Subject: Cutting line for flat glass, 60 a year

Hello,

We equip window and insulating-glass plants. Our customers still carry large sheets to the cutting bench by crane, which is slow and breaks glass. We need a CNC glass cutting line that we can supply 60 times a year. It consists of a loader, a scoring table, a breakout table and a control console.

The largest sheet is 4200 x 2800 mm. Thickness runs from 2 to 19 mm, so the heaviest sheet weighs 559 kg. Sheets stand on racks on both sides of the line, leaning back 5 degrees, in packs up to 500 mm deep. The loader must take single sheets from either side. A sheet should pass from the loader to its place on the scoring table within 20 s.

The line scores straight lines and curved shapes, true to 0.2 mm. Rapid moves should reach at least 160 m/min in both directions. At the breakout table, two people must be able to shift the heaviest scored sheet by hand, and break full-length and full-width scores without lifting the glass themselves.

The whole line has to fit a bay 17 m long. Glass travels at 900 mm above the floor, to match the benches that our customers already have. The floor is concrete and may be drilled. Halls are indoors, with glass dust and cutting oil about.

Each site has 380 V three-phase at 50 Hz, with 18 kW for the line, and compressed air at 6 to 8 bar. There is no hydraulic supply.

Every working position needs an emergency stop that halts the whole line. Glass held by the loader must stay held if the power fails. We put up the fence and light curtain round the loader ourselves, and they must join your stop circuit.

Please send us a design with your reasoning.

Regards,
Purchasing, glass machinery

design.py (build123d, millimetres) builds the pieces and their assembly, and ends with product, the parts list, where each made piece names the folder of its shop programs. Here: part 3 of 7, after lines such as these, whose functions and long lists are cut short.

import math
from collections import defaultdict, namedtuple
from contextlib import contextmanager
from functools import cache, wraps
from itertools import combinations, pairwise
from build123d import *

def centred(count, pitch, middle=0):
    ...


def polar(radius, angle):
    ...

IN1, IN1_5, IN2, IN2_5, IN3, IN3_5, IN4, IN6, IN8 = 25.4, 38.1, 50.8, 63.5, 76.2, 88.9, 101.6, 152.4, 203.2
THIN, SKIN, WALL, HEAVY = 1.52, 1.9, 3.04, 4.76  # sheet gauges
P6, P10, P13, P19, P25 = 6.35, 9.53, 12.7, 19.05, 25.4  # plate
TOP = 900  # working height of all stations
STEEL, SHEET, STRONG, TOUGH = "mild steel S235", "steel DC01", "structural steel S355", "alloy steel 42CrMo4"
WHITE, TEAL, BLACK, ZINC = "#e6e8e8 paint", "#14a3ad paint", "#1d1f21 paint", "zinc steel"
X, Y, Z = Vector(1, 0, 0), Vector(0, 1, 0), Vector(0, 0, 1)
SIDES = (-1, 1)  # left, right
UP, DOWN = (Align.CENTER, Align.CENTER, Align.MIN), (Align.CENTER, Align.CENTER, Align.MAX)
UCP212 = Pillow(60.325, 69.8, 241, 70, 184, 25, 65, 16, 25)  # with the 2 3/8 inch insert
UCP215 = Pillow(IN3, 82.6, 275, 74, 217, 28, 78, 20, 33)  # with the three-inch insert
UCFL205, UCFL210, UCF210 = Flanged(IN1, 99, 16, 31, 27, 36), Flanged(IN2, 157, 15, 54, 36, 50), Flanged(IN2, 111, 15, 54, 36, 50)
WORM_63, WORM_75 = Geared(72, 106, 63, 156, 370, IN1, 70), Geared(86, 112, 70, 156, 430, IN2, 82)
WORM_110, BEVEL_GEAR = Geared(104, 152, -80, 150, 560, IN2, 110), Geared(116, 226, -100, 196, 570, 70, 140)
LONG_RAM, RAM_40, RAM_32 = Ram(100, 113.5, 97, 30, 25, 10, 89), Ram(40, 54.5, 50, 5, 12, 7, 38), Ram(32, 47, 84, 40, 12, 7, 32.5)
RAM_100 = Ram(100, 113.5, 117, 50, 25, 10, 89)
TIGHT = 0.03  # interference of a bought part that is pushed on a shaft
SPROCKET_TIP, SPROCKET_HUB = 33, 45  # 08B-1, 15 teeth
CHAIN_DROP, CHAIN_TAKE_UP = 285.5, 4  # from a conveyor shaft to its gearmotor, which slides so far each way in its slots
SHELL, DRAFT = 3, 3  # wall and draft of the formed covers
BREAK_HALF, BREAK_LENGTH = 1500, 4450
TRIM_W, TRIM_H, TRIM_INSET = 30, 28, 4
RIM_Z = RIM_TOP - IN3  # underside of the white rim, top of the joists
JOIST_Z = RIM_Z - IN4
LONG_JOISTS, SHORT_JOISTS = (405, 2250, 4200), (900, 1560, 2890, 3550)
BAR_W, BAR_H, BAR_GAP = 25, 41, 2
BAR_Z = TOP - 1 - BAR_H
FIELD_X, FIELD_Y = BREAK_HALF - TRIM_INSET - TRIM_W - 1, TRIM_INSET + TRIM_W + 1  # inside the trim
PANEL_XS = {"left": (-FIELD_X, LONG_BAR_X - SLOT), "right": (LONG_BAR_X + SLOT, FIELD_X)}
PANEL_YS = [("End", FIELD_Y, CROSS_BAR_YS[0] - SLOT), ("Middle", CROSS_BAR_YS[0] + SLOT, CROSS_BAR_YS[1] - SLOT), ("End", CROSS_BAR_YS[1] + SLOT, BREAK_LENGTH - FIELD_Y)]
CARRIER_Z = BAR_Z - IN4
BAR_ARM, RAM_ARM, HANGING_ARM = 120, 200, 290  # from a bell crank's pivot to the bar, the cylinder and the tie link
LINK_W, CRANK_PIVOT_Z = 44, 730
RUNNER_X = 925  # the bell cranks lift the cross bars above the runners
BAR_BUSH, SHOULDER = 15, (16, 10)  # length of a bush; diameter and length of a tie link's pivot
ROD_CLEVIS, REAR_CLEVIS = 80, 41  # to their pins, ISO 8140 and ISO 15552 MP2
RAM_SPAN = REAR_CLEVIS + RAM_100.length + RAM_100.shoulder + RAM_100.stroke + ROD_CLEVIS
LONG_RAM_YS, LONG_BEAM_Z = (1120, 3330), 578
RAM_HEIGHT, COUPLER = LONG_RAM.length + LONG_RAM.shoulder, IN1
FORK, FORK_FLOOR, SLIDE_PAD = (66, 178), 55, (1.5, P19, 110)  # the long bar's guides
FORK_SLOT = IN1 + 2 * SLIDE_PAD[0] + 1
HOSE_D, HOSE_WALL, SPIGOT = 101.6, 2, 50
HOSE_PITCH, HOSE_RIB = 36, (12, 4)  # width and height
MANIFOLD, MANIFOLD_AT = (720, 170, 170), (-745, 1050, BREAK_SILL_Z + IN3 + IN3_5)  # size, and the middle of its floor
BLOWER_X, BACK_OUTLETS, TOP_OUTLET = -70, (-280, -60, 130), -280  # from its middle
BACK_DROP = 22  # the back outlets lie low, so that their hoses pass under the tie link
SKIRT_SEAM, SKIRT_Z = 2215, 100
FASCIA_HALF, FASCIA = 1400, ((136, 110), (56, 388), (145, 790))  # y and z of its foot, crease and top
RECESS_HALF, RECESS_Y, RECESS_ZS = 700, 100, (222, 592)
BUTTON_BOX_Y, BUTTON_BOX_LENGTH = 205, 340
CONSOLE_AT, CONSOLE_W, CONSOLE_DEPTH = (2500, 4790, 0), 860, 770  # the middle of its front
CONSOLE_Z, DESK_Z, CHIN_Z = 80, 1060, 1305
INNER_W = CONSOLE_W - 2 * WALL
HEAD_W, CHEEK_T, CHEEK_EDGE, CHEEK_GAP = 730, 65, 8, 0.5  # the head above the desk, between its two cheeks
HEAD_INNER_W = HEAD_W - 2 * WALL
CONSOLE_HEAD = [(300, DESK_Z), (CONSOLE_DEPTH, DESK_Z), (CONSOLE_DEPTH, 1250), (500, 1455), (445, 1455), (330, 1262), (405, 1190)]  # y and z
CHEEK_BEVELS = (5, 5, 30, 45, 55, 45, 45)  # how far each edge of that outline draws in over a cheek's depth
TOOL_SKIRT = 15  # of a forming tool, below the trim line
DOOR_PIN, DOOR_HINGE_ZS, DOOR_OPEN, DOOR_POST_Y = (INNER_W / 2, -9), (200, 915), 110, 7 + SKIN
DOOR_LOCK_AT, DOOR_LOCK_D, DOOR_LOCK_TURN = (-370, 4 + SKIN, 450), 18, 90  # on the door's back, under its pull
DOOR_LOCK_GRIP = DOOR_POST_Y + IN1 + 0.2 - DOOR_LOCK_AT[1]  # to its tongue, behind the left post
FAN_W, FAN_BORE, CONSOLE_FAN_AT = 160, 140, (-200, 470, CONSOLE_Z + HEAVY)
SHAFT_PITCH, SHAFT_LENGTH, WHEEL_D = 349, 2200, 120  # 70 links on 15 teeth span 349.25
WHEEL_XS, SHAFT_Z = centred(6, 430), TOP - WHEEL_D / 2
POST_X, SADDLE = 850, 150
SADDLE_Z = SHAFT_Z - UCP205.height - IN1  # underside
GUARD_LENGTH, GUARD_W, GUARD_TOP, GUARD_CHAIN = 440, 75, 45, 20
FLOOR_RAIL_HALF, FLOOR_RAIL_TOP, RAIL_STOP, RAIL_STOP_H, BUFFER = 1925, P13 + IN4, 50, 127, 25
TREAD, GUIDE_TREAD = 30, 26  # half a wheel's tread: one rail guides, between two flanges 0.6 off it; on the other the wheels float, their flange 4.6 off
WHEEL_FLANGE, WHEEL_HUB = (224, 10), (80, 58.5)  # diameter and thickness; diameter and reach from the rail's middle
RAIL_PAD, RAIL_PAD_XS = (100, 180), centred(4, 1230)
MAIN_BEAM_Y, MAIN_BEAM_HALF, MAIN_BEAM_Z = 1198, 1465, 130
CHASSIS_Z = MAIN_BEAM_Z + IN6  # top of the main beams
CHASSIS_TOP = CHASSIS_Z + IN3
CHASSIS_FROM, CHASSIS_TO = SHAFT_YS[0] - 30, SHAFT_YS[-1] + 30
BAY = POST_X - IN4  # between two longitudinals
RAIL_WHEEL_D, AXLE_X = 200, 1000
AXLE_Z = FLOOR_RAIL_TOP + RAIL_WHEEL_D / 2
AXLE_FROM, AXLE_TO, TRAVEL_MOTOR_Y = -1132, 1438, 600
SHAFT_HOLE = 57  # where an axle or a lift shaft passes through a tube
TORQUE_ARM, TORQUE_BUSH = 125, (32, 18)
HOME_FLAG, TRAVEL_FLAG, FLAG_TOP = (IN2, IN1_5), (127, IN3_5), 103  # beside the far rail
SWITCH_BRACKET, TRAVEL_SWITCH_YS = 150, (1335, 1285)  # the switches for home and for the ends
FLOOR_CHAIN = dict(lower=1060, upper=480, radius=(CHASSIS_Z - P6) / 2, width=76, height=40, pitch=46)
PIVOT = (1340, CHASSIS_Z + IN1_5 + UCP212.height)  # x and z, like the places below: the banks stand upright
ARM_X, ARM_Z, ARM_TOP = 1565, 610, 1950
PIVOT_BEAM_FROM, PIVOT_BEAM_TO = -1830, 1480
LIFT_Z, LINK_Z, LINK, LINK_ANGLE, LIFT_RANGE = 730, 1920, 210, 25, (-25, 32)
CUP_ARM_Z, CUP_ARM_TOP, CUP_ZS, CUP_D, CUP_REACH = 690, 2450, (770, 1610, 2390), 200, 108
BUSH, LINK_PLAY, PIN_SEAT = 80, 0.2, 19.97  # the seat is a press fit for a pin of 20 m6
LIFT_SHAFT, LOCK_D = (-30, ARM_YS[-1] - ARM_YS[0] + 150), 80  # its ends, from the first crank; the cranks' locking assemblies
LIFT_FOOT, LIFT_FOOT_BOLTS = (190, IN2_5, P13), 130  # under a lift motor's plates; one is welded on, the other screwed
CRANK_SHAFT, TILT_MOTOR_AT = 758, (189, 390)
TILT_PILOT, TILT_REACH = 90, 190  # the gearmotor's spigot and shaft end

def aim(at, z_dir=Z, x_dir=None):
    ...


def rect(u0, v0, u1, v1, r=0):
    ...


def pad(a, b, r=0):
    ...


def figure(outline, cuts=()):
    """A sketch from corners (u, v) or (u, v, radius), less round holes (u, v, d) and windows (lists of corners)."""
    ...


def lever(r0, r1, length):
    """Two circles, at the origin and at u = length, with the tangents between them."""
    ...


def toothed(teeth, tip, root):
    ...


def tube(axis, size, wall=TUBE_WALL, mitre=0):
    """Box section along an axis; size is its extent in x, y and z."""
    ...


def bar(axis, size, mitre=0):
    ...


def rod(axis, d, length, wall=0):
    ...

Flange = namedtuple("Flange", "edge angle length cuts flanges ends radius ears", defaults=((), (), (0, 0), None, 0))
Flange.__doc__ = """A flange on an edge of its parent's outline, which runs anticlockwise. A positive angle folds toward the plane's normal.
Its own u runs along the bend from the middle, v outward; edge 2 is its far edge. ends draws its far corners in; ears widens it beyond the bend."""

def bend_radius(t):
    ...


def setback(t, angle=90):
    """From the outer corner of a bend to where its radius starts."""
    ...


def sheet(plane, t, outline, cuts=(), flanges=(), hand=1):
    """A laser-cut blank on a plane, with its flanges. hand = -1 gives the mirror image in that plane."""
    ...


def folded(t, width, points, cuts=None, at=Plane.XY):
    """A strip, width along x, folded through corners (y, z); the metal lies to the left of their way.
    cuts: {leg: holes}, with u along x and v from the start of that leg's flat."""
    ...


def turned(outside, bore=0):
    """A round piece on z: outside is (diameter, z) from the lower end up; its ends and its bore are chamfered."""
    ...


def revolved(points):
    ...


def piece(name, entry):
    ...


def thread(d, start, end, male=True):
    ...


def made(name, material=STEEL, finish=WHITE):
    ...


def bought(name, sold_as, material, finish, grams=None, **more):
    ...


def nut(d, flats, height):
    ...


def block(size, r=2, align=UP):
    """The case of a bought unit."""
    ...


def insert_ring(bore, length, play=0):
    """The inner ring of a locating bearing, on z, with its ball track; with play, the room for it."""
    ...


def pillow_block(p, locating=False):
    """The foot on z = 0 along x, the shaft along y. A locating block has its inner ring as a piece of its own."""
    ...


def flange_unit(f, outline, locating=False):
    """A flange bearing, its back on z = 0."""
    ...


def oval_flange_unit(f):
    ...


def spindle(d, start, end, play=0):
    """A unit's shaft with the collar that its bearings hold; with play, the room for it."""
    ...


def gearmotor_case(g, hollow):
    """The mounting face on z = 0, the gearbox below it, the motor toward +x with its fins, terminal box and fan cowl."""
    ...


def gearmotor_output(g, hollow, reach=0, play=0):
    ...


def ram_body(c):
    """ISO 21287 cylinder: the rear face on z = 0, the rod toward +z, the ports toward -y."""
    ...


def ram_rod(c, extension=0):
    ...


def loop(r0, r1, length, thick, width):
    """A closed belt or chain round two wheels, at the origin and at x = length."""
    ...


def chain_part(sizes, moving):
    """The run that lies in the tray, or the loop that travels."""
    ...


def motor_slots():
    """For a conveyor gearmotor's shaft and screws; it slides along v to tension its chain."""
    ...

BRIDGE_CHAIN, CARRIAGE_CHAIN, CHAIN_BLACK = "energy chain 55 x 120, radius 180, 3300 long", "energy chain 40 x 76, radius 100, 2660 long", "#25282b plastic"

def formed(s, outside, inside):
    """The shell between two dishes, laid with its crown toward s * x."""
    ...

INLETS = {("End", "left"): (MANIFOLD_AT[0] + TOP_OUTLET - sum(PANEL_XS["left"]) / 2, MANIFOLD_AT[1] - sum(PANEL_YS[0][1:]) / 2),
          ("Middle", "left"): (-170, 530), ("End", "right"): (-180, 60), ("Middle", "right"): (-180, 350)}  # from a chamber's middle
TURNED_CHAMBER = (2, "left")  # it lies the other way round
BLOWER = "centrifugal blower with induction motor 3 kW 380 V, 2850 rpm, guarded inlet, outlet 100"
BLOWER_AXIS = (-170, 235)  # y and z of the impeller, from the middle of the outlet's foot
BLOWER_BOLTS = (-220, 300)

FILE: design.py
@bought("Blower", BLOWER, "cast iron", "#3b4248 paint", 42000)
def make_blower():
    """Its foot lies on z = 0; the outlet points to +y, the motor to +x."""
    axis, outlet = aim((0, *BLOWER_AXIS), X, Z), aim((0, 0, MANIFOLD[2] / 2), Y)
    with BuildPart() as part:
        with Locations(axis):
            Cylinder(190, 130)
            with Locations((0, 0, 65)):
                add(Solid.extrude(toothed(20, 95, 86).face(), (0, 0, 220)))
                add(revolved([(0, 220), (98, 220), (98, 300, 20), (0, 300)]))
        with Locations((180, BLOWER_AXIS[0], BLOWER_AXIS[1] + 105)):
            Box(90, 90, 60)  # terminal box
        with Locations(outlet * Pos(0, 0, -170)):
            Cylinder(HOSE_D / 2 + 6, 250, align=UP)
        with Locations((sum(BLOWER_BOLTS) / 2, BLOWER_AXIS[0], 0)):
            Box(BLOWER_BOLTS[1] - BLOWER_BOLTS[0] + 50, 260, 10, align=UP)
        with Locations((140, BLOWER_AXIS[0], 0)):
            Box(150, 130, 160, align=UP)
        with Locations(axis):
            Cylinder(182, 114, mode=Mode.SUBTRACT)
            for v in centred(14, 12):  # the inlet's guard
                with Locations((0, v, 0)):
                    Box(2 * math.sqrt(85 ** 2 - v ** 2), 8, 70, align=DOWN, mode=Mode.SUBTRACT)
            add(spindle(28, -200, 0, 0.04).mirror(Plane.XY), mode=Mode.SUBTRACT)
        with Locations(outlet * Pos(0, 0, -166)):
            Cylinder(HOSE_D / 2 - 4, 250, align=UP, mode=Mode.SUBTRACT)
    return part.part


@bought("Blower impeller", BLOWER, "aluminium", "aluminium")
def make_blower_impeller():
    with BuildPart() as part:
        add(spindle(28, -200, 0).mirror(Plane.XY))
        with Locations((0, 0, 40)):
            Cylinder(170, 5, align=UP)
        with PolarLocations(115, 10):
            Box(105, 3, 84)
    return part.part


GASKET, GASKET_GAP = 3, 2.4


@bought("Blower gasket", "self-adhesive rubber gasket 94 x 114 x 3", "rubber EPDM", "black rubber")
def make_blower_gasket():
    return revolved(rect(HOSE_D / 2 - 4, 0, HOSE_D / 2 + 6, GASKET))


def hose(points):
    """Corrugated hose along a smooth line, with a plain cuff at each end. Each turn of its helix is a mitred ring with a rib"""
    (a, way_a), *middle, (b, way_b) = points
    a, b = Vector(a), Vector(b)
    line = Edge.make_spline([a + way_a * (SPIGOT + 10), *map(Vector, middle), b + way_b * (SPIGOT + 10)], tangents=[way_a, -way_b], scale=False)
    count = round(line.length / HOSE_PITCH)
    stations = [p - a for p in (a, *[line @ (k / count) for k in range(count + 1)], b)]
    ways = [(q - p).normalized() for p, q in pairwise(stations)]
    mitres = [Plane(p, z_dir=u + v) for p, u, v in zip(stations, ways[:1] + ways, ways + ways[-1:])]
    (width, height), inner, outer = HOSE_RIB, HOSE_D / 2, HOSE_D / 2 + HOSE_WALL
    rib, reach = [(outer, -width / 2), (outer + height, 0), (outer, width / 2)], 2 * SPIGOT
    cuff, ring = (revolved([(inner, -reach), (outer, -reach), *bulge, (outer, reach), (inner, reach)]).solid() for bulge in ([], rib))
    faces, side = [], mitres[0].x_dir
    for k, (way, (start, end)) in enumerate(zip(ways, pairwise(mitres))):
        length = aim((start.origin + end.origin) / 2, way, side) * (ring if 0 < k <= count else cuff)
        cut = length.split(start, Keep.TOP).split(end, Keep.BOTTOM)
        faces += [f for f in cut.faces() if f.geom_type != GeomType.PLANE or any((f.center() - stations[n]).length < 1 for n in (0, -1))]
        side -= end.z_dir * 2 * side.dot(end.z_dir)
    return Solid(Shell(faces)).fix()


def inlet(k, side):
    (x0, x1), (row, y0, y1) = PANEL_XS[side], PANEL_YS[k]
    u, v = INLETS[row, side]
    way = -1 if (k, side) == TURNED_CHAMBER else 1
    return (x0 + x1) / 2 + way * u, (y0 + y1) / 2 + way * v, RIM_Z


def outlet(u, v, w):
    return MANIFOLD_AT[0] + u, MANIFOLD_AT[1] + v, MANIFOLD_AT[2] + MANIFOLD[2] / 2 + w


def back_outlet(k):
    return outlet(BACK_OUTLETS[k], MANIFOLD[1] / 2, -BACK_DROP), Y


HOSE_ENDS = [  # manifold end, points on the way, chamber end
    [(outlet(TOP_OUTLET, 0, MANIFOLD[2] / 2), Z), (inlet(0, "left"), -Z)],
    [(outlet(-MANIFOLD[0] / 2, 0, 0), -X), (-1275, 1135, 375), (-1290, 1330, 370), (-1270, 1480, 425), (-1235, 1610, 475), (-1130, 1880, 430), (-985, 2200, 385),
            (-860, 2560, 380), (-820, 2740, 520), (inlet(1, "left"), -Z)],
    [back_outlet(0), (-1005, 1335, 356), (-900, 1680, 360), (-770, 2130, 390), (-520, 2760, 345), (-370, 3115, 335), (-280, 3370, 480), (inlet(2, "left"), -Z)],
    [(outlet(MANIFOLD[0] / 2, 0, 0), X), (50, 900, 380), (540, 750, 450), (inlet(0, "right"), -Z)],
    [back_outlet(2), (-570, 1335, 356), (-200, 1620, 360), (400, 1950, 370), (640, 2450, 470), (inlet(1, "right"), -Z)],
    [back_outlet(1), (-785, 1335, 352), (-560, 1900, 365), (-150, 2500, 350), (400, 3115, 335), (640, 3700, 460), (inlet(2, "right"), -Z)],
]


@bought("Air hose front left", "corrugated polyurethane hose 100 with wire helix and cuffs, 0.3 m", "TPU", "#3a332c rubber")
def make_air_hose_front_left():
    return hose(HOSE_ENDS[0])


@bought("Air hose middle left", "corrugated polyurethane hose 100 with wire helix and cuffs, 2.3 m", "TPU", "#3a332c rubber")
def make_air_hose_middle_left():
    return hose(HOSE_ENDS[1])


@bought("Air hose rear left", "corrugated polyurethane hose 100 with wire helix and cuffs, 2.8 m", "TPU", "#3a332c rubber")
def make_air_hose_rear_left():
    return hose(HOSE_ENDS[2])


@bought("Air hose front right", "corrugated polyurethane hose 100 with wire helix and cuffs, 1.4 m", "TPU", "#3a332c rubber")
def make_air_hose_front_right():
    return hose(HOSE_ENDS[3])

@bought("Air hose middle right", "corrugated polyurethane hose 100 with wire helix and cuffs, 2.4 m", "TPU", "#3a332c rubber")
def make_air_hose_middle_right():
    return hose(HOSE_ENDS[4])


@bought("Air hose rear right", "corrugated polyurethane hose 100 with wire helix and cuffs, 3.5 m", "TPU", "#3a332c rubber")
def make_air_hose_rear_right():
    return hose(HOSE_ENDS[5])


@bought("Hose clip", "worm-drive hose clip DIN3017 90 to 110 x 12", "stainless steel", "stainless steel", 35, flexible=True)
def make_hose_clip():
    r = HOSE_D / 2 + HOSE_WALL - 0.1  # drawn tight
    with BuildPart() as part:
        add(revolved(rect(r, -6, r + 0.6, 6)))
        with Locations(aim((r + 4.5, 0, 0), Y)):
            Cylinder(4.3, 18)  # worm housing
    return part.part


BAR_RAM = "compact air cylinder ISO 21287, 100 x 30, inside thread M12, with a one-way throttle in each port"


@bought("Bar cylinder", BAR_RAM, "aluminium", "aluminium", 3100)
def make_bar_cylinder():
    return ram_body(LONG_RAM)


@bought("Bar cylinder rod", BAR_RAM, "steel", "chrome")
def make_bar_cylinder_rod():
    return ram_rod(LONG_RAM)


@bought("Rod coupler", "floating rod coupler, studs M12, swivels 5 degrees and shifts 1 mm, 11 kN", "steel", "blackened steel", 160,
        threads=[thread(12, (0, 0, 0), (0, 0, -14)), thread(12, (0, 0, COUPLER), (0, 0, COUPLER + 28))])
def make_rod_coupler():  # one end of a bar may lead by the whole stroke without bending the rods
    return revolved([(0, -14), (6, -14), (6, 0), (16, 0), (16, 18, 2), (10, 18), (10, COUPLER), (6, COUPLER), (6, COUPLER + 28), (0, COUPLER + 28)])


@made("Bar fork")
def make_bar_fork():  # takes the drag of the glass off the cylinders
    (w, h), r = FORK, FORK_SLOT / 2
    return sheet(Plane.XZ.offset(-P19 / 2), P19, rect(-w / 2, 0, w / 2, h), [rect(-r, FORK_FLOOR, r, h + 10, 3)])


@bought("Slide pad", "self-adhesive polyamide slide pad 19 x 110 x 1.5", "PA6", "white plastic")
def make_slide_pad():
    t, w, h = SLIDE_PAD
    return block((w, h, t))


@bought("Bar valves", "valve terminal with three solenoid valves 5/2, G1/4, 24 V 3 W each", "aluminium", "aluminium", 1100)
def make_bar_valves():
    with BuildPart() as part:
        add(block((150, 60, 26), 3))
        with Locations((-64, 0, 26), (64, 0, 26)):
            Cylinder(5, 12, align=DOWN, mode=Mode.SUBTRACT)
        with Locations(*[(u, 0, 26) for u in centred(3, 32)]):
            Box(28, 130, 38, align=UP)
    return part.part


CROSS_CARRIER = 2 * (BREAK_HALF - IN2 - 6)
LONG_BARS = [(row, (y0 + y1) / 2, y1 - y0 - 2) for row, y0, y1 in PANEL_YS]


@made("Cross carrier")
def make_cross_carrier():
    return tube("X", (CROSS_CARRIER, IN1, IN4))


@made("Bell crank", STRONG)
def make_bell_crank():
    """From its pivot: the short arm lifts the bar, the long one hangs down to the tie link, with a seat for the cylinder's pin."""
    r = LINK_W / 2
    outline = [(-r, r, r - 1), (-r, -HANGING_ARM - r, 12), (r, -HANGING_ARM - r, 12), (r, -170), (40, -32, 20), (BAR_ARM + r, -r, r - 2), (BAR_ARM + r, r, r - 1)]
    return sheet(Plane.XZ.offset(-P19 / 2), P19, outline)


@made("Tie link")
def make_tie_link():
    return sheet(Plane.XZ.offset(-P10 / 2), P10, lever(LINK_W / 2, LINK_W / 2, 2 * RUNNER_X))


@made("Crank bracket")
def make_crank_bracket():
    """From the bell crank's pivot to the runner's side."""
    side, top = BAR_ARM - IN1, JOIST_Z - CRANK_PIVOT_Z
    return sheet(Plane.XZ.offset(-P13 / 2), P13, [(-26, 25, 20), (-26, -30, 20), (side - 25, top - IN3 + 6), (side, top - IN3 + 6), (side, top - 6), (22, 25, 20)])


@made("Bar lug")
def make_bar_lug():
    return sheet(Plane.XZ.offset(-P13 / 2), P13, [(-25, -25, 22), (25, -25, 22), (25, 75, 4), (-25, 75, 4)])


@made("Cylinder bracket")
def make_cylinder_bracket():
    """From the cylinder's rear pin, over the cylinder to the runner's side."""
    side, top = BAR_ARM + IN1 - RAM_SPAN, JOIST_Z - CRANK_PIVOT_Z + RAM_ARM
    return sheet(Plane.XZ.offset(-P19 / 2), P19, [(-22, -24, 18), (30, -24, 18), (50, top - 6, 50), (side, top - 6), (side, top - IN3 + 6), (-22, top - IN3 + 6, 20)])


@bought("Bar bush", "plain bronze bush 20 x 25 x 15, graphite plugged", "bronze", "bronze")
def make_bar_bush():
    return turned([(25, 0), (25, BAR_BUSH)], 20.1)


@piece("Bar pin", {"bought": "ISO2338 20x50"})
def make_bar_pin():
    return dowel(20, 50)


@bought("Pivot bolt", "shoulder screw ISO 7379 16 x 10, M12", "steel", "blackened steel", threads=[thread(12, (0, 0, -SHOULDER[1]), (0, 0, -SHOULDER[1] - 18))])
def make_pivot_bolt():
    r, length, tip = (SHOULDER[0] - 0.06) / 2, SHOULDER[1], -SHOULDER[1] - 18  # the shoulder is ground to f9
    with BuildPart() as part:
        add(revolved([(0, 11), (11, 11), (12, 10), (12, 0), (r, 0), (r, -length), (6, -length), (6, tip), (0, tip)]))
        with BuildSketch(Plane.XY.offset(11)):
            RegularPolygon(4, 6, major_radius=False)
        extrude(amount=-6, mode=Mode.SUBTRACT)
    return part.part


def clevis(width, reach):
    """A fork on z = 0 for a plate of 19, its pin of 20 along y."""
    with BuildPart() as part:
        extrude(Plane.XZ * figure([(-20, 0), (20, 0), (20, reach + 22, 16), (-20, reach + 22, 16)], [(0, reach, 20.1)]), width / 2, both=True)
        with Locations((0, 0, max(reach - 40, 12))):
            Box(50, P19 + 1, 2 * reach, align=UP, mode=Mode.SUBTRACT)
    return part.part


CRANK_RAM = "compact air cylinder ISO 21287, 100 x 50, with rear clevis, rod clevis and a one-way throttle in each port"


@bought("Crank cylinder", CRANK_RAM, "aluminium", "aluminium", 4300)
def make_crank_cylinder():
    with BuildPart() as part:
        add(ram_body(RAM_100))
        add(clevis(48, REAR_CLEVIS).mirror(Plane.XY))
    return part.part


@bought("Crank cylinder rod", CRANK_RAM, "steel", "chrome")
def make_crank_cylinder_rod():
    with BuildPart() as part:
        add(ram_rod(RAM_100))
        with Locations((0, 0, RAM_100.length + RAM_100.shoulder)):
            add(clevis(40, ROD_CLEVIS))
    return part.part


@made("Cross bar", "beech", "beech")
def make_cross_bar():
    return bar("X", (2 * FIELD_X - 2 * 22, BAR_W, TOP - 1 - CARRIER_Z - IN4))


@made("Long beam")
def make_long_beam():  # passes under the joists and the cross bars
    return tube("Y", (IN2, 3660, IN3))


@made("Bar post")
def make_bar_post():
    return bar("Z", (IN1, IN1_5, BAR_Z - IN1_5 - LONG_BEAM_Z - IN3))


@made("End carrier")
def make_end_carrier():
    return tube("Y", (IN1, LONG_BARS[0][2] - 44, IN1_5))


@made("Middle carrier")
def make_middle_carrier():
    return tube("Y", (IN1, LONG_BARS[1][2] - 44, IN1_5))


@made("End bar", "beech", "beech")
def make_end_bar():
    return bar("Y", (BAR_W, LONG_BARS[0][2] - 20, BAR_H))


@made("Middle bar", "beech", "beech")
def make_middle_bar():
    return bar("Y", (BAR_W, LONG_BARS[1][2], BAR_H))


@made("Side trim", "beech", "beech")
def make_side_trim():
    return bar("X", (BREAK_LENGTH - 2 * TRIM_INSET - TRIM_W, TRIM_W, TRIM_H), mitre=45)


@made("End trim", "beech", "beech")
def make_end_trim():
    return bar("X", (2 * (BREAK_HALF - TRIM_INSET) - TRIM_W, TRIM_W, TRIM_H), mitre=45)


def skirt_top(y):
    return 290 + (y - 630) * 0.062 if y < 3660 else 470


def skirt(s, rear):
    """v from the skirt's foot. The top edge leans in, and ends in a lip."""
    top = lambda y: (y - SKIRT_SEAM, skirt_top(y))
    lean = [Flange(2, -65, 22)]
    if rear:
        outline = [(1, 50), (805, 50), (873, 0), (2185, -25), (2232, 378), (2175, 465), (1530, 465), (1492, 440), top(3655), top(SKIRT_SEAM + 1)]
        flanges = [Flange(5, -25, 60, (), lean), Flange(8, -25, 60, (), lean)]
    else:
        outline = [(-1420, 0), (-842, 0), (-787, 50), (-1, 50), top(SKIRT_SEAM - 1), top(640)]
        flanges = [Flange(4, -25, 60, (), lean)]
    return sheet(Plane.YZ, SKIN, outline, (), flanges, hand=s)


@made("Skirt front left", SHEET)
def make_skirt_front_left():
    return skirt(-1, False)


@made("Skirt front right", SHEET)
def make_skirt_front_right():
    return skirt(1, False)


@made("Skirt rear left", SHEET)
def make_skirt_rear_left():
    return skirt(-1, True)


@made("Skirt rear right", SHEET)
def make_skirt_rear_right():
    return skirt(1, True)


@made("Skirt gusset", SHEET)
def make_skirt_gusset():
    """Closes the step in a rear skirt's top edge from behind."""
    u, v = polar(85, 115)
    return folded(SKIN, 120, [(0, 0), (0, 30), (u, 30 + v)])


def corner_panel(s):
    """The teal corner; two chamfers lead round to the fascia."""
    foot, crease, top = [(y + 32, z) for y, z in FASCIA]
    y, z = LONG_JOISTS[0] - IN1 - 3, JOIST_Z - 3  # the front joist passes over its shoulder
    outline = [foot, (870, foot[1]), (463, z), (y, z), (y, top[1] - 45), (top[0] - 10, top[1] - 45), *[(crease[0], crease[1] - k * 3) for k in SIDES]]
    return sheet(Plane.YZ, SKIN, outline, (), [Flange(5, -60, 60, ends=(-6, 0)), Flange(7, -60, 60, ends=(0, -6))], hand=s)


@made("Corner panel left", SHEET, TEAL)
def make_corner_panel_left():
    return corner_panel(-1)


@made("Corner panel right", SHEET, TEAL)
def make_corner_panel_right():
    return corner_panel(1)


def fascia_face(k):
    """The lower (0) or the upper (1) face, from the crease outward, with half of the recess."""
    (y, z), (y_crease, z_crease) = FASCIA[2 * k], FASCIA[1]
    length = math.hypot(y - y_crease, z - z_crease)
    deep, way = abs(RECESS_ZS[k] - z_crease) * length / abs(z - z_crease), 2 * k - 1
    edge = RECESS_HALF + 2  # on the middle of the cheek
    outline = [(-FASCIA_HALF, 0.4), (-edge, 0.4), (-edge, deep), (edge, deep), (edge, 0.4), (FASCIA_HALF, 0.4), (FASCIA_HALF, length), (-FASCIA_HALF, length)]
    return sheet(Plane((0, 0, 0), X * way, (X * way).cross(Vector(0, y - y_crease, z - z_crease))), SKIN, outline)


@made("Fascia lower", SHEET)
def make_fascia_lower():
    return fascia_face(0)


@made("Fascia upper", SHEET)
def make_fascia_upper():
    return fascia_face(1)


@made("Fascia bracket")
def make_fascia_bracket():
    (y0, z0), (y1, z1), (y2, z2) = FASCIA
    back = LONG_JOISTS[0] + 30
    return sheet(Plane.YZ, HEAVY, [(y0, z0), (190, z0), (190, 225), (280, 225), (280, 395), (back, 395), (back, 675), (280, 675), (200, z2), (y2, z2), (y1, z1)])


@made("Recess cheek")
def make_recess_cheek():
    (y0, z0), (y1, z1), (y2, z2) = FASCIA
    return sheet(Plane.YZ, HEAVY, [(y0, z0), (190, z0), (190, z2), (y2, z2), (y1, z1)])


@made("Recess floor", SHEET)
def make_recess_floor():
    return sheet(Plane.XZ, SKIN, rect(-RECESS_HALF, RECESS_ZS[0], RECESS_HALF, RECESS_ZS[1]))


@made("Badge", STEEL, TEAL)
def make_badge():
    half = [(475, -175), (650, -68), (650, 68), (475, 175)]
    return sheet(Plane.XZ, WALL, [(u, v, 12) for u, v in half + [(-u, -v) for u, v in half]])


BUTTON_FACE = [(46, 0), (0, 0), (-72, -72), (-52, -112)]  # from the rim's outer edge
BUTTON_US = (-115, 15, 55, 95)  # stop; blower, cross bars, long bar


@made("Button box", SHEET)
def make_button_box():
    return folded(THIN, BUTTON_BOX_LENGTH, BUTTON_FACE, {1: [(u, 48, 22.3) for u in BUTTON_US]})


@made("Button box end", SHEET)
def make_button_box_end():
    return sheet(Plane.YZ, THIN, [(30, 0), *BUTTON_FACE[1:], (30, -112)])


def push_button(head):
    """For a 22.3 hole; the bezel bears on z = 0."""
    with BuildPart() as part:
        add(revolved([(0, -20), (11, -20), (11, 0), (14.7, 0), (14.7, 9), (11.5, 11), *head]))
        with Locations((0, 0, -20)):
            Box(15, 15, 24, align=DOWN)  # contact block
    return part.part


FLUSH = [(11, 13), (0, 13)]
BUTTON_THREAD = [{"male": True, "d": 22, "pitch": 1, "from": (0, 0, 0), "to": (0, 0, -20)}]


@bought("Green button", "industrial push button 22 mm, flush, green, 1 NO, 24 V 3 A", "PA6", "#2f9e78 plastic", threads=BUTTON_THREAD)
def make_green_button():
    return push_button(FLUSH)


@bought("Red button", "industrial push button 22 mm, flush, red, 1 NO, 24 V 3 A", "PA6", "#c8443f plastic", threads=BUTTON_THREAD)
def make_red_button():
    return push_button(FLUSH)


@bought("White button", "industrial push button 22 mm, flush, white, 1 NO, 24 V 3 A", "PA6", "#e9e9e9 plastic", threads=BUTTON_THREAD)
def make_white_button():
    return push_button(FLUSH)


@bought("Black button", "industrial push button 22 mm, flush, black, 1 NO, 24 V 3 A", "PA6", "#1d1f21 plastic", threads=BUTTON_THREAD)
def make_black_button():
    return push_button(FLUSH)


@bought("Yellow button", "industrial push button 22 mm, flush, yellow, 1 NO, 24 V 3 A", "PA6", "#e8c63a plastic", threads=BUTTON_THREAD)
def make_yellow_button():
    return push_button(FLUSH)


@bought("Stop button", "emergency stop button 22 mm, 40 mm head, twist release, 2 NC, 24 V 3 A", "PA6", "#d8322a plastic", 40, threads=BUTTON_THREAD)
def make_stop_button():
    return push_button([(11.5, 22), (20, 22), (20, 30), (14, 35), (0, 36)])


@bought("Stop collar", "yellow guard collar 60 for a 22 mm stop button", "PA6", "#f2cf1d plastic")
def make_stop_collar():
    return revolved([(11.15, 0), (30, 0), (30, 16), (26, 16), (24, 2), (11.15, 2)])


@bought("Legend holder", "legend holder 30 x 50 for a 22 mm button", "PA6", "black plastic")
def make_legend_holder():
    with BuildPart() as part:
        extrude(figure(rect(-15, -15, 15, 35, 2), [(0, 0, 22.3), rect(-12, 18, 12, 32)]), 2)
    return part.part


@bought("Button nut", "ring nut M22 x 1 of a push button", "PA6", "black plastic", threads=[{"male": False, "d": 22, "pitch": 1, "from": (0, 0, 0), "to": (0, 0, 6)}])
def make_button_nut():
    return nut(22, 27, 6)


# ================================================================ pieces of the console
def console_vents():
    return [rect(150, z, 420, z + 8, 3.5) for z in range(740, 900, 24)]


@made("Console side")
def make_console_side():
    return sheet(Plane.YZ, WALL, rect(0, CONSOLE_Z, CONSOLE_DEPTH, DESK_Z), console_vents())


@made("Console head side")
def make_console_head_side():
    return sheet(Plane.YZ, WALL, CONSOLE_HEAD)


@made("Cheek post")
def make_cheek_post():
    return rod("X", P19, CHEEK_T - SHELL)


def cheek_body(inset):
    """A bevelled block on the head's outline, which runs on under the desk and behind its rim, to be trimmed there."""
    spots = [Vector(p) for p in CONSOLE_HEAD]
    normals = [Z.cross(b - a).normalized() for a, b in pairwise(spots + spots[:1])]

    def outline(z):
        lines = [(n, n.dot(p) + (bevel * z + inset * math.hypot(bevel, CHEEK_T)) / CHEEK_T) for n, p, bevel in zip(normals, [spots[0] - Y * 30, *spots[1:]], CHEEK_BEVELS)]
        return [((c * n.Y - d * m.Y) / m.cross(n).Z, (d * m.X - c * n.X) / m.cross(n).Z, z) for (m, c), (n, d) in pairwise(lines + lines[:1])]

    with BuildPart() as part:
        add(Solid.make_loft([Wire.make_polygon(outline(z)) for z in (-TOOL_SKIRT, CHEEK_T - inset)], ruled=True))
        valley = part.edges().sort_by_distance((Vector(outline(CHEEK_T / 2)[5])))[0]
        fillet([edge for edge in part.edges() if edge.center().Z > 1 and edge != valley], CHEEK_EDGE - inset)
    return part.part


def console_cheek(s):
    whole = formed(s, cheek_body(0), cheek_body(SHELL))
    with BuildPart() as part:
        add(whole)
        split(bisect_by=Plane.XY.offset(DESK_Z + CHEEK_GAP))
        split(bisect_by=Plane(X * s * CHEEK_GAP, z_dir=X * s))
    part.part.stock = whole.stock
    return part.part


@made("Console cheek left", "ABS", "#eceef0 plastic")
def make_console_cheek_left():
    return console_cheek(-1)


@made("Console cheek right", "ABS", "#eceef0 plastic")
def make_console_cheek_right():
    return console_cheek(1)


@made("Console floor")
def make_console_floor():
    return sheet(Plane.XY, HEAVY, rect(-INNER_W / 2, 24, INNER_W / 2, CONSOLE_DEPTH - SKIN))


BUTTON_SLOPE = (CONSOLE_HEAD[0], CONSOLE_HEAD[-1])
CONSOLE_BUTTONS = [(u, v) for v in (112, 48) for u in centred(6, 58, -145)]


@made("Console desk", SHEET)
def make_console_desk():
    """The slope that carries the buttons is folded up between two tongues, on which the head's sides stand."""
    (y0, z0), (y1, z1) = BUTTON_SLOPE
    rise = math.degrees(math.atan2(z1 - z0, y1 - y0))
    lost = bend_radius(SKIN) * math.tan(math.radians(rise / 2))
    w, h, fold, back = INNER_W / 2, HEAD_INNER_W / 2, y0 - lost, CONSOLE_DEPTH - SKIN
    half = [(w, setback(SKIN)), (w, back), (h + 2, back), (h + 2, fold - 4), (h, fold - 4), (h, fold)]
    slope = Flange(5, rise, math.dist(*BUTTON_SLOPE) - lost - 0.6, [(u, v - lost, 22.3) for u, v in CONSOLE_BUTTONS])
    return sheet(Plane.XY.offset(DESK_Z - SKIN), SKIN, half + [(-u, v) for u, v in half[::-1]], flanges=[slope, Flange(11, -90, 95 - setback(SKIN))])


@made("Button plate", "stainless steel 304", "stainless steel")
def make_button_plate():
    """u as on the desk, v from the foot of its slope. The buttons clamp it."""
    (u0, v1), (u1, v0) = CONSOLE_BUTTONS[0], CONSOLE_BUTTONS[-1]
    return sheet(Plane.XY, THIN, rect(u0 - 38, v0 - 38, u1 + 38, v1 + 48, 4), [(u, v, 22.3) for u, v in CONSOLE_BUTTONS])


@made("Console chin", SHEET)
def make_console_chin():
    return folded(SKIN, HEAD_INNER_W, [(CONSOLE_HEAD[3][0] + SKIN, CHIN_Z - 10), (350, CHIN_Z - 10), *CONSOLE_HEAD[-2:]])


@made("Console back", SHEET)
def make_console_back():
    """It narrows at the desk, and folds over the head and down behind the monitor."""
    vents = [rect(-200, z, 200, z + 8, 3.5) for z in range(840, 1000, 24)]
    (y0, z0), (y1, z1) = CONSOLE_HEAD[2:4]
    lean = math.degrees(math.atan2(y0 - y1, z1 - z0))
    eave, ridge = setback(SKIN, lean), setback(SKIN, 180 - lean)
    half = [(INNER_W / 2, CONSOLE_Z), (INNER_W / 2, DESK_Z), (HEAD_INNER_W / 2, DESK_Z), (HEAD_INNER_W / 2, z0 - eave)]
    roof = Flange(3, lean, math.dist(*CONSOLE_HEAD[2:4]) - eave - ridge, flanges=[Flange(2, 180 - lean, z1 - ridge - CHIN_Z + 10)])
    return sheet(Plane.XZ.offset(-CONSOLE_DEPTH), SKIN, half + [(-u, v) for u, v in half[::-1]], vents, [roof])


@made("Door post")
def make_door_post():
    return tube("Z", (IN1, IN1, DESK_Z - 100 - CONSOLE_Z - HEAVY))


@made("Console door", SHEET)
def make_console_door():
    notches = [rect(DOOR_PIN[0] - 25, z - 35, DOOR_PIN[0] + 10, z + 3, 2) for z in DOOR_HINGE_ZS]
    return sheet(Plane.XZ, SKIN, rect(-INNER_W / 2 + 1, CONSOLE_Z + 8, INNER_W / 2 - 1, DESK_Z - 104, 4), [rect(-400, 600, -340, 930, 4), *notches])


@bought("Door handle", "recessed door pull 60 x 330, snap-in", "ABS", "black plastic")
def make_door_handle():
    with BuildPart() as part:
        add(block((68, 338, 2), 6))
        add(block((60, 330, 22), 4, DOWN))
        with BuildSketch(Plane.XZ):  # a barb on each long wall
            add(figure([(-30.6, -SKIN), (30.6, -SKIN), (30, -SKIN - 3), (-30, -SKIN - 3)]))
        extrude(amount=40, both=True)
        Box(56, 320, 38, mode=Mode.SUBTRACT)
    return part.part


HINGE, HINGE_DOG = "cranked steel hinge 16 x 70, screw-on, captive pin, with stops at 0 and 110 degrees", 120


def hinge_pin(play=0):
    return revolved([(0, 0), (4 + play, 0), (4 + play, 24 - play), (5.5 + play, 24 - play), (5.5 + play, 28 + play), (0, 28 + play)])


def hinge_dog(start, end, z):
    return Rot(0, 0, start) * Solid.revolve(Plane.XZ * figure(rect(4.5, z, 7.8, z + 4)).face(), end - start, Axis.Z)


@bought("Door hinge", HINGE, "mild steel S235", WHITE)
def make_door_hinge():
    seat = DOOR_POST_Y - DOOR_PIN[1]
    with BuildPart() as part:
        Cylinder(8, 32, align=DOWN)
        add([hinge_pin(), hinge_dog(DOOR_OPEN + HINGE_DOG, 360, 0)])
        extrude(figure([(-5, 2), (-1, 2), (-1, seat), (-22, seat), (-22, seat - 4), (-5, seat - 4)]), -32)
    return part.part


@bought("Door hinge leaf", HINGE, "mild steel S235", WHITE)
def make_door_hinge_leaf():
    with BuildPart() as part:
        with BuildSketch(Plane.XY.offset(4.05)):
            Circle(8)
            add(figure([(-70, 4 - DOOR_PIN[1]), (-70, -DOOR_PIN[1]), (-14, -DOOR_PIN[1]), (-6, -4), (-2, 0), (-8, 4 - DOOR_PIN[1])]))
        extrude(amount=32)
        add(hinge_dog(0, HINGE_DOG, 0.05))
        add(hinge_pin(0.05), mode=Mode.SUBTRACT)
    return part.part


DOOR_LOCK = "quarter-turn key lock for a cabinet door, screw-on, barrel 18, tongue 45"


def lock_plug(play=0):
    return revolved([(0, -DOOR_LOCK_GRIP), (4 + play, -DOOR_LOCK_GRIP), (4 + play, -16 - play), (6.5 + play, -16 - play), (6.5 + play, 4), (0, 4)])


@bought("Door lock", DOOR_LOCK, "zinc die-cast", "chrome", 90)
def make_door_lock():
    """Its face lies on z = 0, against the door."""
    with BuildPart() as part:
        add(block((24, 50, DOOR_LOCK_GRIP - 4.05), 4, DOWN))
        Cylinder(DOOR_LOCK_D / 2, 4, align=UP)
        add(hinge_dog(HINGE_DOG, 360 - DOOR_LOCK_TURN, 0.05 - DOOR_LOCK_GRIP))
        add(lock_plug(0.05), mode=Mode.SUBTRACT)
    return part.part


@bought("Door lock tongue", DOOR_LOCK, "steel", ZINC)
def make_door_lock_tongue():
    with BuildPart() as part:
        with BuildSketch(Plane.XY.offset(-DOOR_LOCK_GRIP)):
            add(figure(rect(-9, -9, 45, 9, 4)))
        extrude(amount=-3)
        add([lock_plug(), hinge_dog(0, HINGE_DOG, -DOOR_LOCK_GRIP)])
        Box(2.3, 8, 24, mode=Mode.SUBTRACT)  # keyway
    return part.part


@made("Console side cover", SHEET, TEAL)
def make_console_side_cover():
    return sheet(Plane.YZ, SKIN, rect(2, CONSOLE_Z + 10, 600, DESK_Z - 6, 6), console_vents())


@made("Mounting plate", "galvanised steel DX51D", ZINC)
def make_mounting_plate():
    return sheet(Plane.XZ, WALL, rect(-INNER_W / 2, CONSOLE_Z + HEAVY, INNER_W / 2, 1040))


@made("Monitor stand")
def make_monitor_stand():  # VESA 100
    return folded(P6, 140, [(0, 270), (-57, 0), (54, 0)])


@bought("Monitor", "industrial monitor 24 inch, 24 V 30 W, VESA 100", "ABS", "#4b565e plastic", 5200)
def make_monitor():
    """Its back lies on z = 0."""
    with BuildPart() as part:
        add(block((625, 360, 62), 8))
        with Locations((0, 6, 62)):
            Box(530, 292, 8, mode=Mode.SUBTRACT)
    return part.part


@bought("Monitor screen", "industrial monitor 24 inch, 24 V 30 W, VESA 100", "glass", "#9db4de plastic")
def make_monitor_screen():
    return block((527, 289, 2), 1)


@bought("Keyboard", "USB keyboard 5 V", "ABS", "#1d1f21 plastic", 700)
def make_keyboard():
    with BuildPart() as part:
        add(block((450, 150, 16), 8))
        with BuildSketch(Plane.XY.offset(16)):
            with GridLocations(30, 26, 14, 5):
                Rectangle(26, 22)
        extrude(amount=6)
    return part.part


@bought("Mouse", "USB mouse 5 V", "ABS", "#1d1f21 plastic", 90)
def make_mouse():
    with BuildPart() as part:
        add(block((64, 112, 36), 28))
        fillet(part.faces().sort_by(Axis.Z)[-1].edges(), 22)
    return part.part


@bought("Console foot", "rubber foot 60 x 80 with M10 stud", "rubber", "black rubber", threads=[thread(10, (0, 0, CONSOLE_Z), (0, 0, CONSOLE_Z + 25))])
def make_console_foot():
    return revolved([(0, 0), (30, 0), (24, CONSOLE_Z), (5, CONSOLE_Z), (5, CONSOLE_Z + 25), (0, CONSOLE_Z + 25)])


@bought("Main switch", "enclosed rotary isolator 63 A 380 V, lockable, with two cable glands M32", "PC", "#c9cbc8 plastic", 700)
def make_main_switch():
    """Its back lies on z = 0, its glands toward -y."""
    with BuildPart() as part:
        add(block((110, 160, 85), 8))
        add(block((40, 196, 3), 4))
        Cylinder(30, 95, align=UP)
        add(block((14, 56, 115), 5))
        with Locations(*[aim((u, -80, 45), -Y) for u in (-30, 30)]):
            Cylinder(19, 30, align=UP)
    return part.part


def cabinet_unit(w, h, depth):
    """A drive or controller on its back, with a lug above and below and a terminal strip on its front."""
    with BuildPart() as part:
        add(block((w, h, depth)))
        Box(min(w - 6, 40), h + 36, 3, align=UP)
        with Locations((0, 22 - h / 2, depth)):
            Box(w - 12, 24, 12, align=UP)
    return part.part


UNITS = {  # width, height, depth
    "Bridge drive": (90, 180, 190),
    "Carriage drive": (55, 170, 175),
    "Swivel drive": (45, 170, 150),
    "Inverter": (90, 190, 160),
    "Industrial PC": (280, 200, 90),
    "Power supply": (65, 125, 115),
    "Safety relay": (45, 100, 115),
    "Contactor": (75, 120, 110),
    "Main breaker": (105, 160, 90),
    "Branch breakers": (340, 90, 70),
    "Motor starter": (45, 170, 95),
    "Earth bar": (130, 50, 14),
    "Braking resistor": (215, 60, 30),
    "Loader PLC": (180, 90, 85),
}


@bought("Bridge drive", "AC servo drive 1.5 kW 380 V, 5.4 A, 16 A peak, safe torque off, brake chopper, dynamic brake", "PC-ABS V0", "#3d4247 plastic", 2500)
def make_bridge_drive():
    return cabinet_unit(*UNITS["Bridge drive"])


@bought("Carriage drive", "AC servo drive 750 W 220 V, 5.5 A, 16 A peak, safe torque off, built-in braking resistor, dynamic brake", "PC-ABS V0", "#3d4247 plastic", 1300)
def make_carriage_drive():
    return cabinet_unit(*UNITS["Carriage drive"])


@bought("Swivel drive", "AC servo drive 100 W 220 V, 1.1 A, 3.9 A peak, safe torque off", "PC-ABS V0", "#3d4247 plastic", 900)
def make_swivel_drive():
    return cabinet_unit(*UNITS["Swivel drive"])


@bought("Inverter", "frequency inverter 3 kW 380 V, 7.5 A, safe torque off, brake chopper", "PC-ABS V0", "#3d4247 plastic", 1800)
def make_inverter():
    return cabinet_unit(*UNITS["Inverter"])


@bought("Industrial PC", "industrial PC with a four-axis motion controller, 24 V 60 W", "PC-ABS V0", "#3d4247 plastic", 3200)
def make_industrial_pc():
    return cabinet_unit(*UNITS["Industrial PC"])


@bought("Power supply", "power supply 24 V 10 A, 230 V input", "PC-ABS V0", "#3d4247 plastic", 1000)
def make_power_supply():
    return cabinet_unit(*UNITS["Power supply"])


@bought("Safety relay", "two-channel safety relay 24 V, 3 NO at once and 2 NO after 0.5 s", "PC-ABS V0", "#3d4247 plastic", 350)
def make_safety_relay():
    return cabinet_unit(*UNITS["Safety relay"])


@bought("Contactor", "contactor 40 A 380 V, coil 24 V", "PC-ABS V0", "#3d4247 plastic", 1000)
def make_contactor():
    return cabinet_unit(*UNITS["Contactor"])


@bought("Main breaker", "moulded-case circuit breaker 40 A 380 V", "PC-ABS V0", "#3d4247 plastic", 1500)
def make_main_breaker():
    return cabinet_unit(*UNITS["Main breaker"])


@bought("Branch breakers", "row of miniature circuit breakers C6 to C16, 380 V, one for each drive and supply", "PC-ABS V0", "#3d4247 plastic", 2200)
def make_branch_breakers():
    return cabinet_unit(*UNITS["Branch breakers"])


@bought("Motor starter", "contactor with overload release 2.5 to 4 A 380 V, coil 24 V", "PC-ABS V0", "#3d4247 plastic", 600)
def make_motor_starter():
    return cabinet_unit(*UNITS["Motor starter"])


@bought("Earth bar", "earth terminal bar, 14 ways, 16 mm2", "brass", "brass", 250)
def make_earth_bar():
    return cabinet_unit(*UNITS["Earth bar"])


@bought("Braking resistor", "braking resistor 150 ohms in an aluminium case, 400 W, 3.5 kW for 5 s, with thermal switch", "aluminium", "aluminium", 750)
def make_braking_resistor():
    return cabinet_unit(*UNITS["Braking resistor"])


@bought("Filter fan", "filter fan 24 V 24 W, 160 m3/h through its slide-out mat, with finger guards", "ABS", "#3d4247 plastic", 1100)
def make_filter_fan():
    """Its inlet lies on z = 0. Rotor and mat, between its guards, are left out"""
    with BuildPart() as part:
        add(block((FAN_W + 60, FAN_W, 4), 8))
        add(block((FAN_W, FAN_W, 66), 8))
        with Locations((0, 0, 4)):
            Cylinder(FAN_BORE / 2, 58, align=UP, mode=Mode.SUBTRACT)
        with BuildSketch():
            with GridLocations(9, 0, 15, 1):
                Rectangle(6, FAN_BORE)
            Circle(FAN_BORE / 2 - 1, mode=Mode.INTERSECT)
        extrude(amount=66, mode=Mode.SUBTRACT)
    return part.part


@bought("Loader PLC", "PLC 24 V 20 W, 24 inputs, 16 relay outputs", "PC-ABS V0", "#3d4247 plastic", 700)
def make_loader_plc():
    return cabinet_unit(*UNITS["Loader PLC"])


# ================================================================ pieces of the loader
@made("Floor rail", STEEL, BLACK)
def make_floor_rail():
    return bar("X", (2 * FLOOR_RAIL_HALF, IN2, IN4))


@made("Rail pad", STEEL, BLACK)
def make_rail_pad():
    return sheet(Plane.XY, P13, pad(*RAIL_PAD, 10), [(0, s * 62, 18) for s in SIDES])


@made("Rail stop", STEEL, BLACK)
def make_rail_stop():
    return bar("X", (RAIL_STOP, IN2, RAIL_STOP_H))


@bought("Buffer", "rubber buffer 50 x 25 with M10 stud", "rubber", "black rubber", 90, threads=[thread(10, (0, 0, 0), (0, 0, -20))])
def make_buffer():
    return revolved([(0, -20), (5, -20), (5, 0), (25, 0), (25, BUFFER, 3), (0, BUFFER)])


@made("Home flag", STEEL, BLACK)
def make_home_flag():
    return bar("X", (*HOME_FLAG, P13))


@made("Travel flag", STEEL, BLACK)
def make_travel_flag():  # it trips the end switch 100 before the buffer; the loader stops in 70
    return bar("X", (*TRAVEL_FLAG, P13))


@made("Gauge tie", STEEL, BLACK)
def make_gauge_tie():  # keeps the rails parallel
    return bar("Y", (IN3, 2 * MAIN_BEAM_Y - RAIL_PAD[1], P13))


@made("Floor chain strip", STEEL, BLACK)
def make_floor_chain_strip():
    return bar("X", (2400, IN4, P6))


LOADER_CHAIN = "energy chain 40 x 76, radius 120, 1910 long"


@bought("Floor chain", LOADER_CHAIN, "PA6", CHAIN_BLACK)
def make_floor_chain():
    return chain_part(FLOOR_CHAIN, False)


@bought("Floor chain loop", LOADER_CHAIN, "PA6", CHAIN_BLACK)
def make_floor_chain_loop():
    return chain_part(FLOOR_CHAIN, True)


# ---------------------------------------------------------------- chassis
@made("Main beam")
def make_main_beam():
    return tube("X", (2 * MAIN_BEAM_HALF, IN4, IN6), P6)


@made("Longitudinal")
def make_longitudinal():  # its wall is thick for the thrust of the tilt cranks
    return tube("Y", (IN4, CHASSIS_TO - CHASSIS_FROM, IN3), P10)


@made("Chassis end")
def make_chassis_end():
    return tube("X", (2 * POST_X + IN4, IN2, IN3))


@made("Crank bearer")
def make_crank_bearer():
    return bar("X", (BAY, IN3, IN2))


@made("Bearing stop")
def make_bearing_stop():  # its jack screw tensions the tilt chain, and takes the pull of chain and rod off a pillow block's screws
    return bar("Y", (IN1, 70, IN1_5))


@made("Switch bracket")
def make_switch_bracket():
    return bar("Y", (IN1_5, SWITCH_BRACKET, P10))


@made("Axle pad")
def make_axle_pad():
    return sheet(Plane.XY, P19, pad(146, 146, 10), [(0, 0, SHAFT_HOLE)])


@made("Pivot pad")
def make_pivot_pad():
    return bar("X", (245, IN3, IN1_5))


@made("Saddle post")
def make_saddle_post():
    return tube("Z", (IN2, IN2, SADDLE_Z - CHASSIS_TOP))


@made("Short saddle")
def make_short_saddle():
    return bar("Y", (IN2, SADDLE, IN1))


@made("Long saddle")
def make_long_saddle():
    return bar("Y", (IN2, SHAFT_PITCH + SADDLE, IN1))


@made("Wheel motor plate")
def make_wheel_motor_plate():
    """From the gearmotor's shaft. The driven shaft drops into its notch, and has a bearing on it beside the sprocket."""
    foot, top = CHASSIS_TOP - SHAFT_Z + CHAIN_DROP, CHAIN_DROP + 25
    return sheet(Plane.YZ, P10, [(-70, -75, 15), (30, -105, 15), (30, foot), (78, foot), (78, top, 15), (-70, top, 15)],
                 [*motor_slots(), rect(-16, CHAIN_DROP - 16, 16, top + 20, 12)])

@made("Travel motor plate")
def make_travel_motor_plate():  # takes the torque arm
    u, v = POST_X + IN4 / 2 - AXLE_X, CHASSIS_Z - AXLE_Z
    return sheet(Plane.XZ, P13, [(u, v + 6), (-20, TORQUE_ARM - 26, 20), (26, TORQUE_ARM - 26, 20), (26, TORQUE_ARM + 26, 20), (-20, TORQUE_ARM + 26, 20), (u, v + IN3 - 6)])


@made("Torque arm", STEEL, BLACK)
def make_torque_arm():  # the travel gearmotor rides on its axle, and only leans on this
    return sheet(Plane.XY, P10, lever(76, 28, TORQUE_ARM), [(0, 0, 58)])


@bought("Torque bush", "rubber and steel bush 12.5 x 32 x 18", "steel", "blackened steel", 50)
def make_torque_bush():
    (d, length), neck = TORQUE_BUSH, 10
    return revolved([(6.25, -length / 2), (neck, -length / 2), (neck, -6), (d / 2, -6), (d / 2, 6), (neck, 6), (neck, length / 2), (6.25, length / 2)])


@made("Tilt motor plate", STRONG)
def make_tilt_motor_plate():
    """The gearmotor's spigot drops into its slot."""
    u0, u1, (x, z), r = IN4 / 2, IN4 / 2 + BAY, TILT_MOTOR_AT, TILT_PILOT / 2 + 1
    return sheet(Plane.XZ, P25, [(u0, CHASSIS_Z), (u1, CHASSIS_Z), (u1, CHASSIS_TOP), (500, CHASSIS_TOP, 30), (330, 490, 30), (u0, 490, 30)],
                 [rect(x - r, z - r, x + r, 560, r - 1)])


@made("Pump shelf")
def make_pump_shelf():
    return sheet(Plane.XY, P6, pad(BAY + 40, 300, 10))


@bought("Vacuum pump", "rotary vane vacuum pump 40 m3/h, 1.1 kW 380 V, with tank, check valve, vacuum switch and two 24 V suck and blow valves", "aluminium",
        "#b9bdc0 paint", 42000)
def make_vacuum_pump():
    with BuildPart() as part:
        add(block((620, 260, 8), 10))
        with Locations((140, 0, 8)):
            add(block((300, 200, 250), 25))
        with Locations(aim((-10, 0, 110), -X)):
            add(Solid.extrude(toothed(16, 82, 72).face(), (0, 0, 180)))
            add(revolved([(0, 180), (85, 180), (85, 260, 18), (0, 260)]))
        with Locations((200, 0, 258)):
            Cylinder(55, 80, align=UP)  # inlet filter
    return part.part


@made("Axle", "steel C45", "bright steel")
def make_axle():
    return rod("Y", IN2, AXLE_TO - AXLE_FROM)


@made("Rail wheel", "steel C45", "blackened steel")
def make_rail_wheel():
    (d, t), (hub, _) = WHEEL_FLANGE, WHEEL_HUB
    return turned([(RAIL_WHEEL_D, -TREAD), (RAIL_WHEEL_D, TREAD), (d, TREAD), (d, TREAD + t), (hub, TREAD + t), WHEEL_HUB], IN2 + 0.04)


@made("Guide wheel", "steel C45", "blackened steel")
def make_guide_wheel():
    (d, t), (hub, _) = WHEEL_FLANGE, WHEEL_HUB
    blank = turned([(d, -GUIDE_TREAD - t), (d, GUIDE_TREAD + t), (hub, GUIDE_TREAD + t), WHEEL_HUB], IN2 + 0.04)
    with BuildPart() as part:
        add(blank)
        add(revolved(rect(RAIL_WHEEL_D / 2, -GUIDE_TREAD, d, GUIDE_TREAD)), mode=Mode.SUBTRACT)
    part.part.stock = blank.stock
    return part.part


AXLE_BEARING = "flanged bearing unit UCF210-32, shaft 50.8, bolts 111 apart"


@bought("Axle bearing", AXLE_BEARING, "cast iron", "#c3c8c8 paint", 2000)
def make_axle_bearing():
    return flange_unit(UCF210, figure(pad(143, 143, 14)), locating=True)


@bought("Axle bearing ring", AXLE_BEARING, "bearing steel", "bright steel")
def make_axle_bearing_ring():
    return insert_ring(IN2, UCF210.ring)


def hollow_output(g, collar):
    """With a shrink disc of that diameter behind the gearbox."""
    r = g.shaft / 2
    with BuildPart() as part:
        add(gearmotor_output(g, hollow=True))
        add(revolved([(r, -g.width - 24), (collar / 2, -g.width - 24), (collar / 2, -g.width - 2), (r + 9, -g.width - 2), (r + 9, -g.width), (r, -g.width)]))
    return part.part


TRAVEL_MOTOR = "worm gear motor size 75, 50:1, 1.1 kW 380 V, brake and absolute encoder, hollow shaft 50.8 with shrink disc"


@bought("Travel gearmotor", TRAVEL_MOTOR, "aluminium", "#2b3036 paint", 25000)
def make_travel_gearmotor():
    return gearmotor_case(WORM_75, hollow=True)


@bought("Travel gearmotor output", TRAVEL_MOTOR, "steel", "bright steel")
def make_travel_gearmotor_output():
    return hollow_output(WORM_75, 110)


# ---------------------------------------------------------------- conveyor
@made("Wheel shaft", "stainless steel 304", "stainless steel")
def make_wheel_shaft():
    return rod("X", IN1, SHAFT_LENGTH)


@bought("Conveyor wheel", "glass conveyor wheel 120 x 30, polyurethane on a nylon hub, ribbed push-on bore 25.4", "PA6", "#17191b plastic")
def make_conveyor_wheel():  # its round shoulders are drawn as bevels
    r, bore = WHEEL_D / 2, (IN1 - TIGHT) / 2
    return revolved([(bore, -18), (22, -18), (22, -15), (r - 6, -15), (r, -9), (r, 9), (r - 6, 15), (22, 15), (22, 18), (bore, 18)])


@bought("Drive bearing", "flanged bearing unit UCFL205-16, shaft 25.4, bolts 99 apart", "cast iron", "#c3c8c8 paint", 600)
def make_drive_bearing():
    return oval_flange_unit(UCFL205)


@bought("Shaft chain", "roller chain 08B-1, 70 pitches", "steel", "blackened steel", 610)
def make_shaft_chain():
    return loop(SPROCKET_TIP, SPROCKET_TIP, SHAFT_PITCH, 6, 12)


@made("Chain guard", SHEET, TEAL)
def make_chain_guard():
    """From the saddle's side and the shafts' axes; it drops over the shafts."""
    def notches(v0, v1):
        return [rect(s * SHAFT_PITCH / 2 - 15, v0, s * SHAFT_PITCH / 2 + 15, v1, 6) for s in SIDES]
    return folded(THIN, GUARD_LENGTH, [(GUARD_W, -10), (GUARD_W, GUARD_TOP), (0, GUARD_TOP), (0, -75)], {0: notches(-10, 27), 2: notches(25, 130)})


MOTOR_GUARD = (-110, CHAIN_DROP + 35)  # its ends, from the gearmotor's shaft


@made("Motor chain guard", SHEET, BLACK)
def make_motor_chain_guard():  # on the loader and on the scoring table
    (low, high), half, depth, brim = MOTOR_GUARD, 44, 62, 61.5
    notch = rect(CHAIN_DROP - 15 - (low + high) / 2, half - THIN - 15, high, half - THIN + 15, 6)
    return folded(THIN, high - low, [(-brim, 0), (-half, 0), (-half, depth), (half, depth), (half, 0), (brim, 0)], {2: [notch]})


# ---------------------------------------------------------------- banks
@made("Pivot beam")
def make_pivot_beam():  # the main arms stand on its top wall, which is thick for their sake
    return tube("Y", (IN8, PIVOT_BEAM_TO - PIVOT_BEAM_FROM, IN6), P13)


@made("Pivot beam cap", STEEL, "#2a3440 paint")
def make_pivot_beam_cap():
    return sheet(Plane.XZ, WALL, pad(IN8, IN6, 19))


@made("Pivot cheek")
def make_pivot_cheek():
    u, v = ARM_X - IN8 / 2 - PIVOT[0], ARM_Z - IN6 - PIVOT[1]
    return sheet(Plane.XZ, P25, [(-60, -60, 55), (40, -60, 55), (u + 185, v), (u, v), (u, v + 135), (-60, 45, 55)])


@made("Pivot stub", "steel C45", "bright steel")
def make_pivot_stub():
    return turned([(UCP212.bore, 0), (UCP212.bore, IN1), (74, IN1), (74, IN1 + 3.8), (UCP212.bore - 0.025, IN1 + 3.8), (UCP212.bore - 0.025, IN1 + 72)])


@bought("Pillow block 212", "pillow block UCP212-38, shaft 60.325", "cast iron", "#c3c8c8 paint", 4900)
def make_pillow_block_212():
    return pillow_block(UCP212)


@bought("Pillow block 215", "pillow block UCP215-48, shaft 76.2", "cast iron", "#c3c8c8 paint", 7200)
def make_pillow_block_215():
    return pillow_block(UCP215)


def main_arm():
    return tube("Z", (IN4, IN3, ARM_TOP - ARM_Z), HEAVY)


@made("Main arm left")
def make_main_arm_left():
    return main_arm()


@made("Main arm right")
def make_main_arm_right():
    return main_arm()


@made("Main arm cap", SHEET)
def make_main_arm_cap():
    return sheet(Plane.XY, SKIN, pad(IN4, IN3, 7))


@made("Cup arm", STEEL, TEAL)
def make_cup_arm():
    return tube("Z", (IN2_5, IN3, CUP_ARM_TOP - CUP_ARM_Z))


@made("Cup arm cap", SHEET, TEAL)
def make_cup_arm_cap():
    return sheet(Plane.XY, SKIN, pad(IN2_5, IN3, 4.5))


def centred_plate(t, outline):
    """A lever along x, about z = 0."""
    return sheet(Plane.XY.offset(-t / 2), t, outline)


@made("Link", STRONG)
def make_link():
    return centred_plate(P10, lever(26, 26, LINK))


@made("Lift crank", STRONG)
def make_lift_crank():
    return centred_plate(P25, lever(58, 26, LINK))


@made("Lift shaft", "steel C45", "bright steel")
def make_lift_shaft():  # the heaviest sheet winds it up by 1.4 degrees
    return rod("X", IN2, LIFT_SHAFT[1] - LIFT_SHAFT[0])


@bought("Crank lock", "keyless locking assembly 50.8 x 80, 1900 N m", "steel", "blackened steel", 470)
def make_crank_lock():  # a crank is set to its cup arm, along the shaft and round it, and then locked
    with BuildPart() as part:
        add(revolved(rect((IN2 - TIGHT) / 2, -P25 / 2, (LOCK_D + TIGHT) / 2, P25 / 2)))
        with PolarLocations((IN2 + LOCK_D) / 4, 12), Locations((0, 0, P25 / 2)):
            Cylinder(6.5, 8, align=UP)  # the heads of its screws
    return part.part


@bought("Lift bearing", "flanged bearing unit UCFL210-32, shaft 50.8, bolts 157 apart", "cast iron", "#c3c8c8 paint", 2200)
def make_lift_bearing():
    return oval_flange_unit(UCFL210)


@bought("Link bush", "plain bronze bush 20 x 25 x 80, graphite plugged", "bronze", "bronze")
def make_link_bush():
    return turned([(25, -BUSH / 2), (25, BUSH / 2)], 20.06)


def dowel(d, length):
    c = d / 10
    return revolved([(0, 0), (d / 2 - c, 0), (d / 2, c), (d / 2, length - c), (d / 2 - c, length), (0, length)])


@piece("Link pin", {"bought": "ISO2338 20x100"})
def make_link_pin():
    return dowel(20, 100)


@made("Lift motor plate")
def make_lift_motor_plate():
    """One of a pair, from the lift shaft. Its horn curves over along the motor."""
    foot = ARM_Z + P13 - LIFT_Z
    outline = [(-95, foot), (95, foot), (95, 60, 20), (130, 135, 10), (25, 175, 30), (35, 300, 170), (-180, 485, 20), (-228, 435, 20), (-195, 350, 60),
               (-105, 230, 260), (-95, 30, 200)]
    return sheet(Plane.XZ, P13, outline, [(0, 0, 116), (-150, 380, 26)])


@made("Lift plate foot")
def make_lift_plate_foot():
    return bar("X", LIFT_FOOT)


LIFT_MOTOR = "double worm gear motor size 110, 500:1, 0.75 kW 380 V, brake and absolute encoder, hollow shaft 50.8 with shrink disc"


@bought("Lift gearmotor", LIFT_MOTOR, "aluminium", "#23272b paint", 42000)
def make_lift_gearmotor():
    return gearmotor_case(WORM_110, hollow=True)
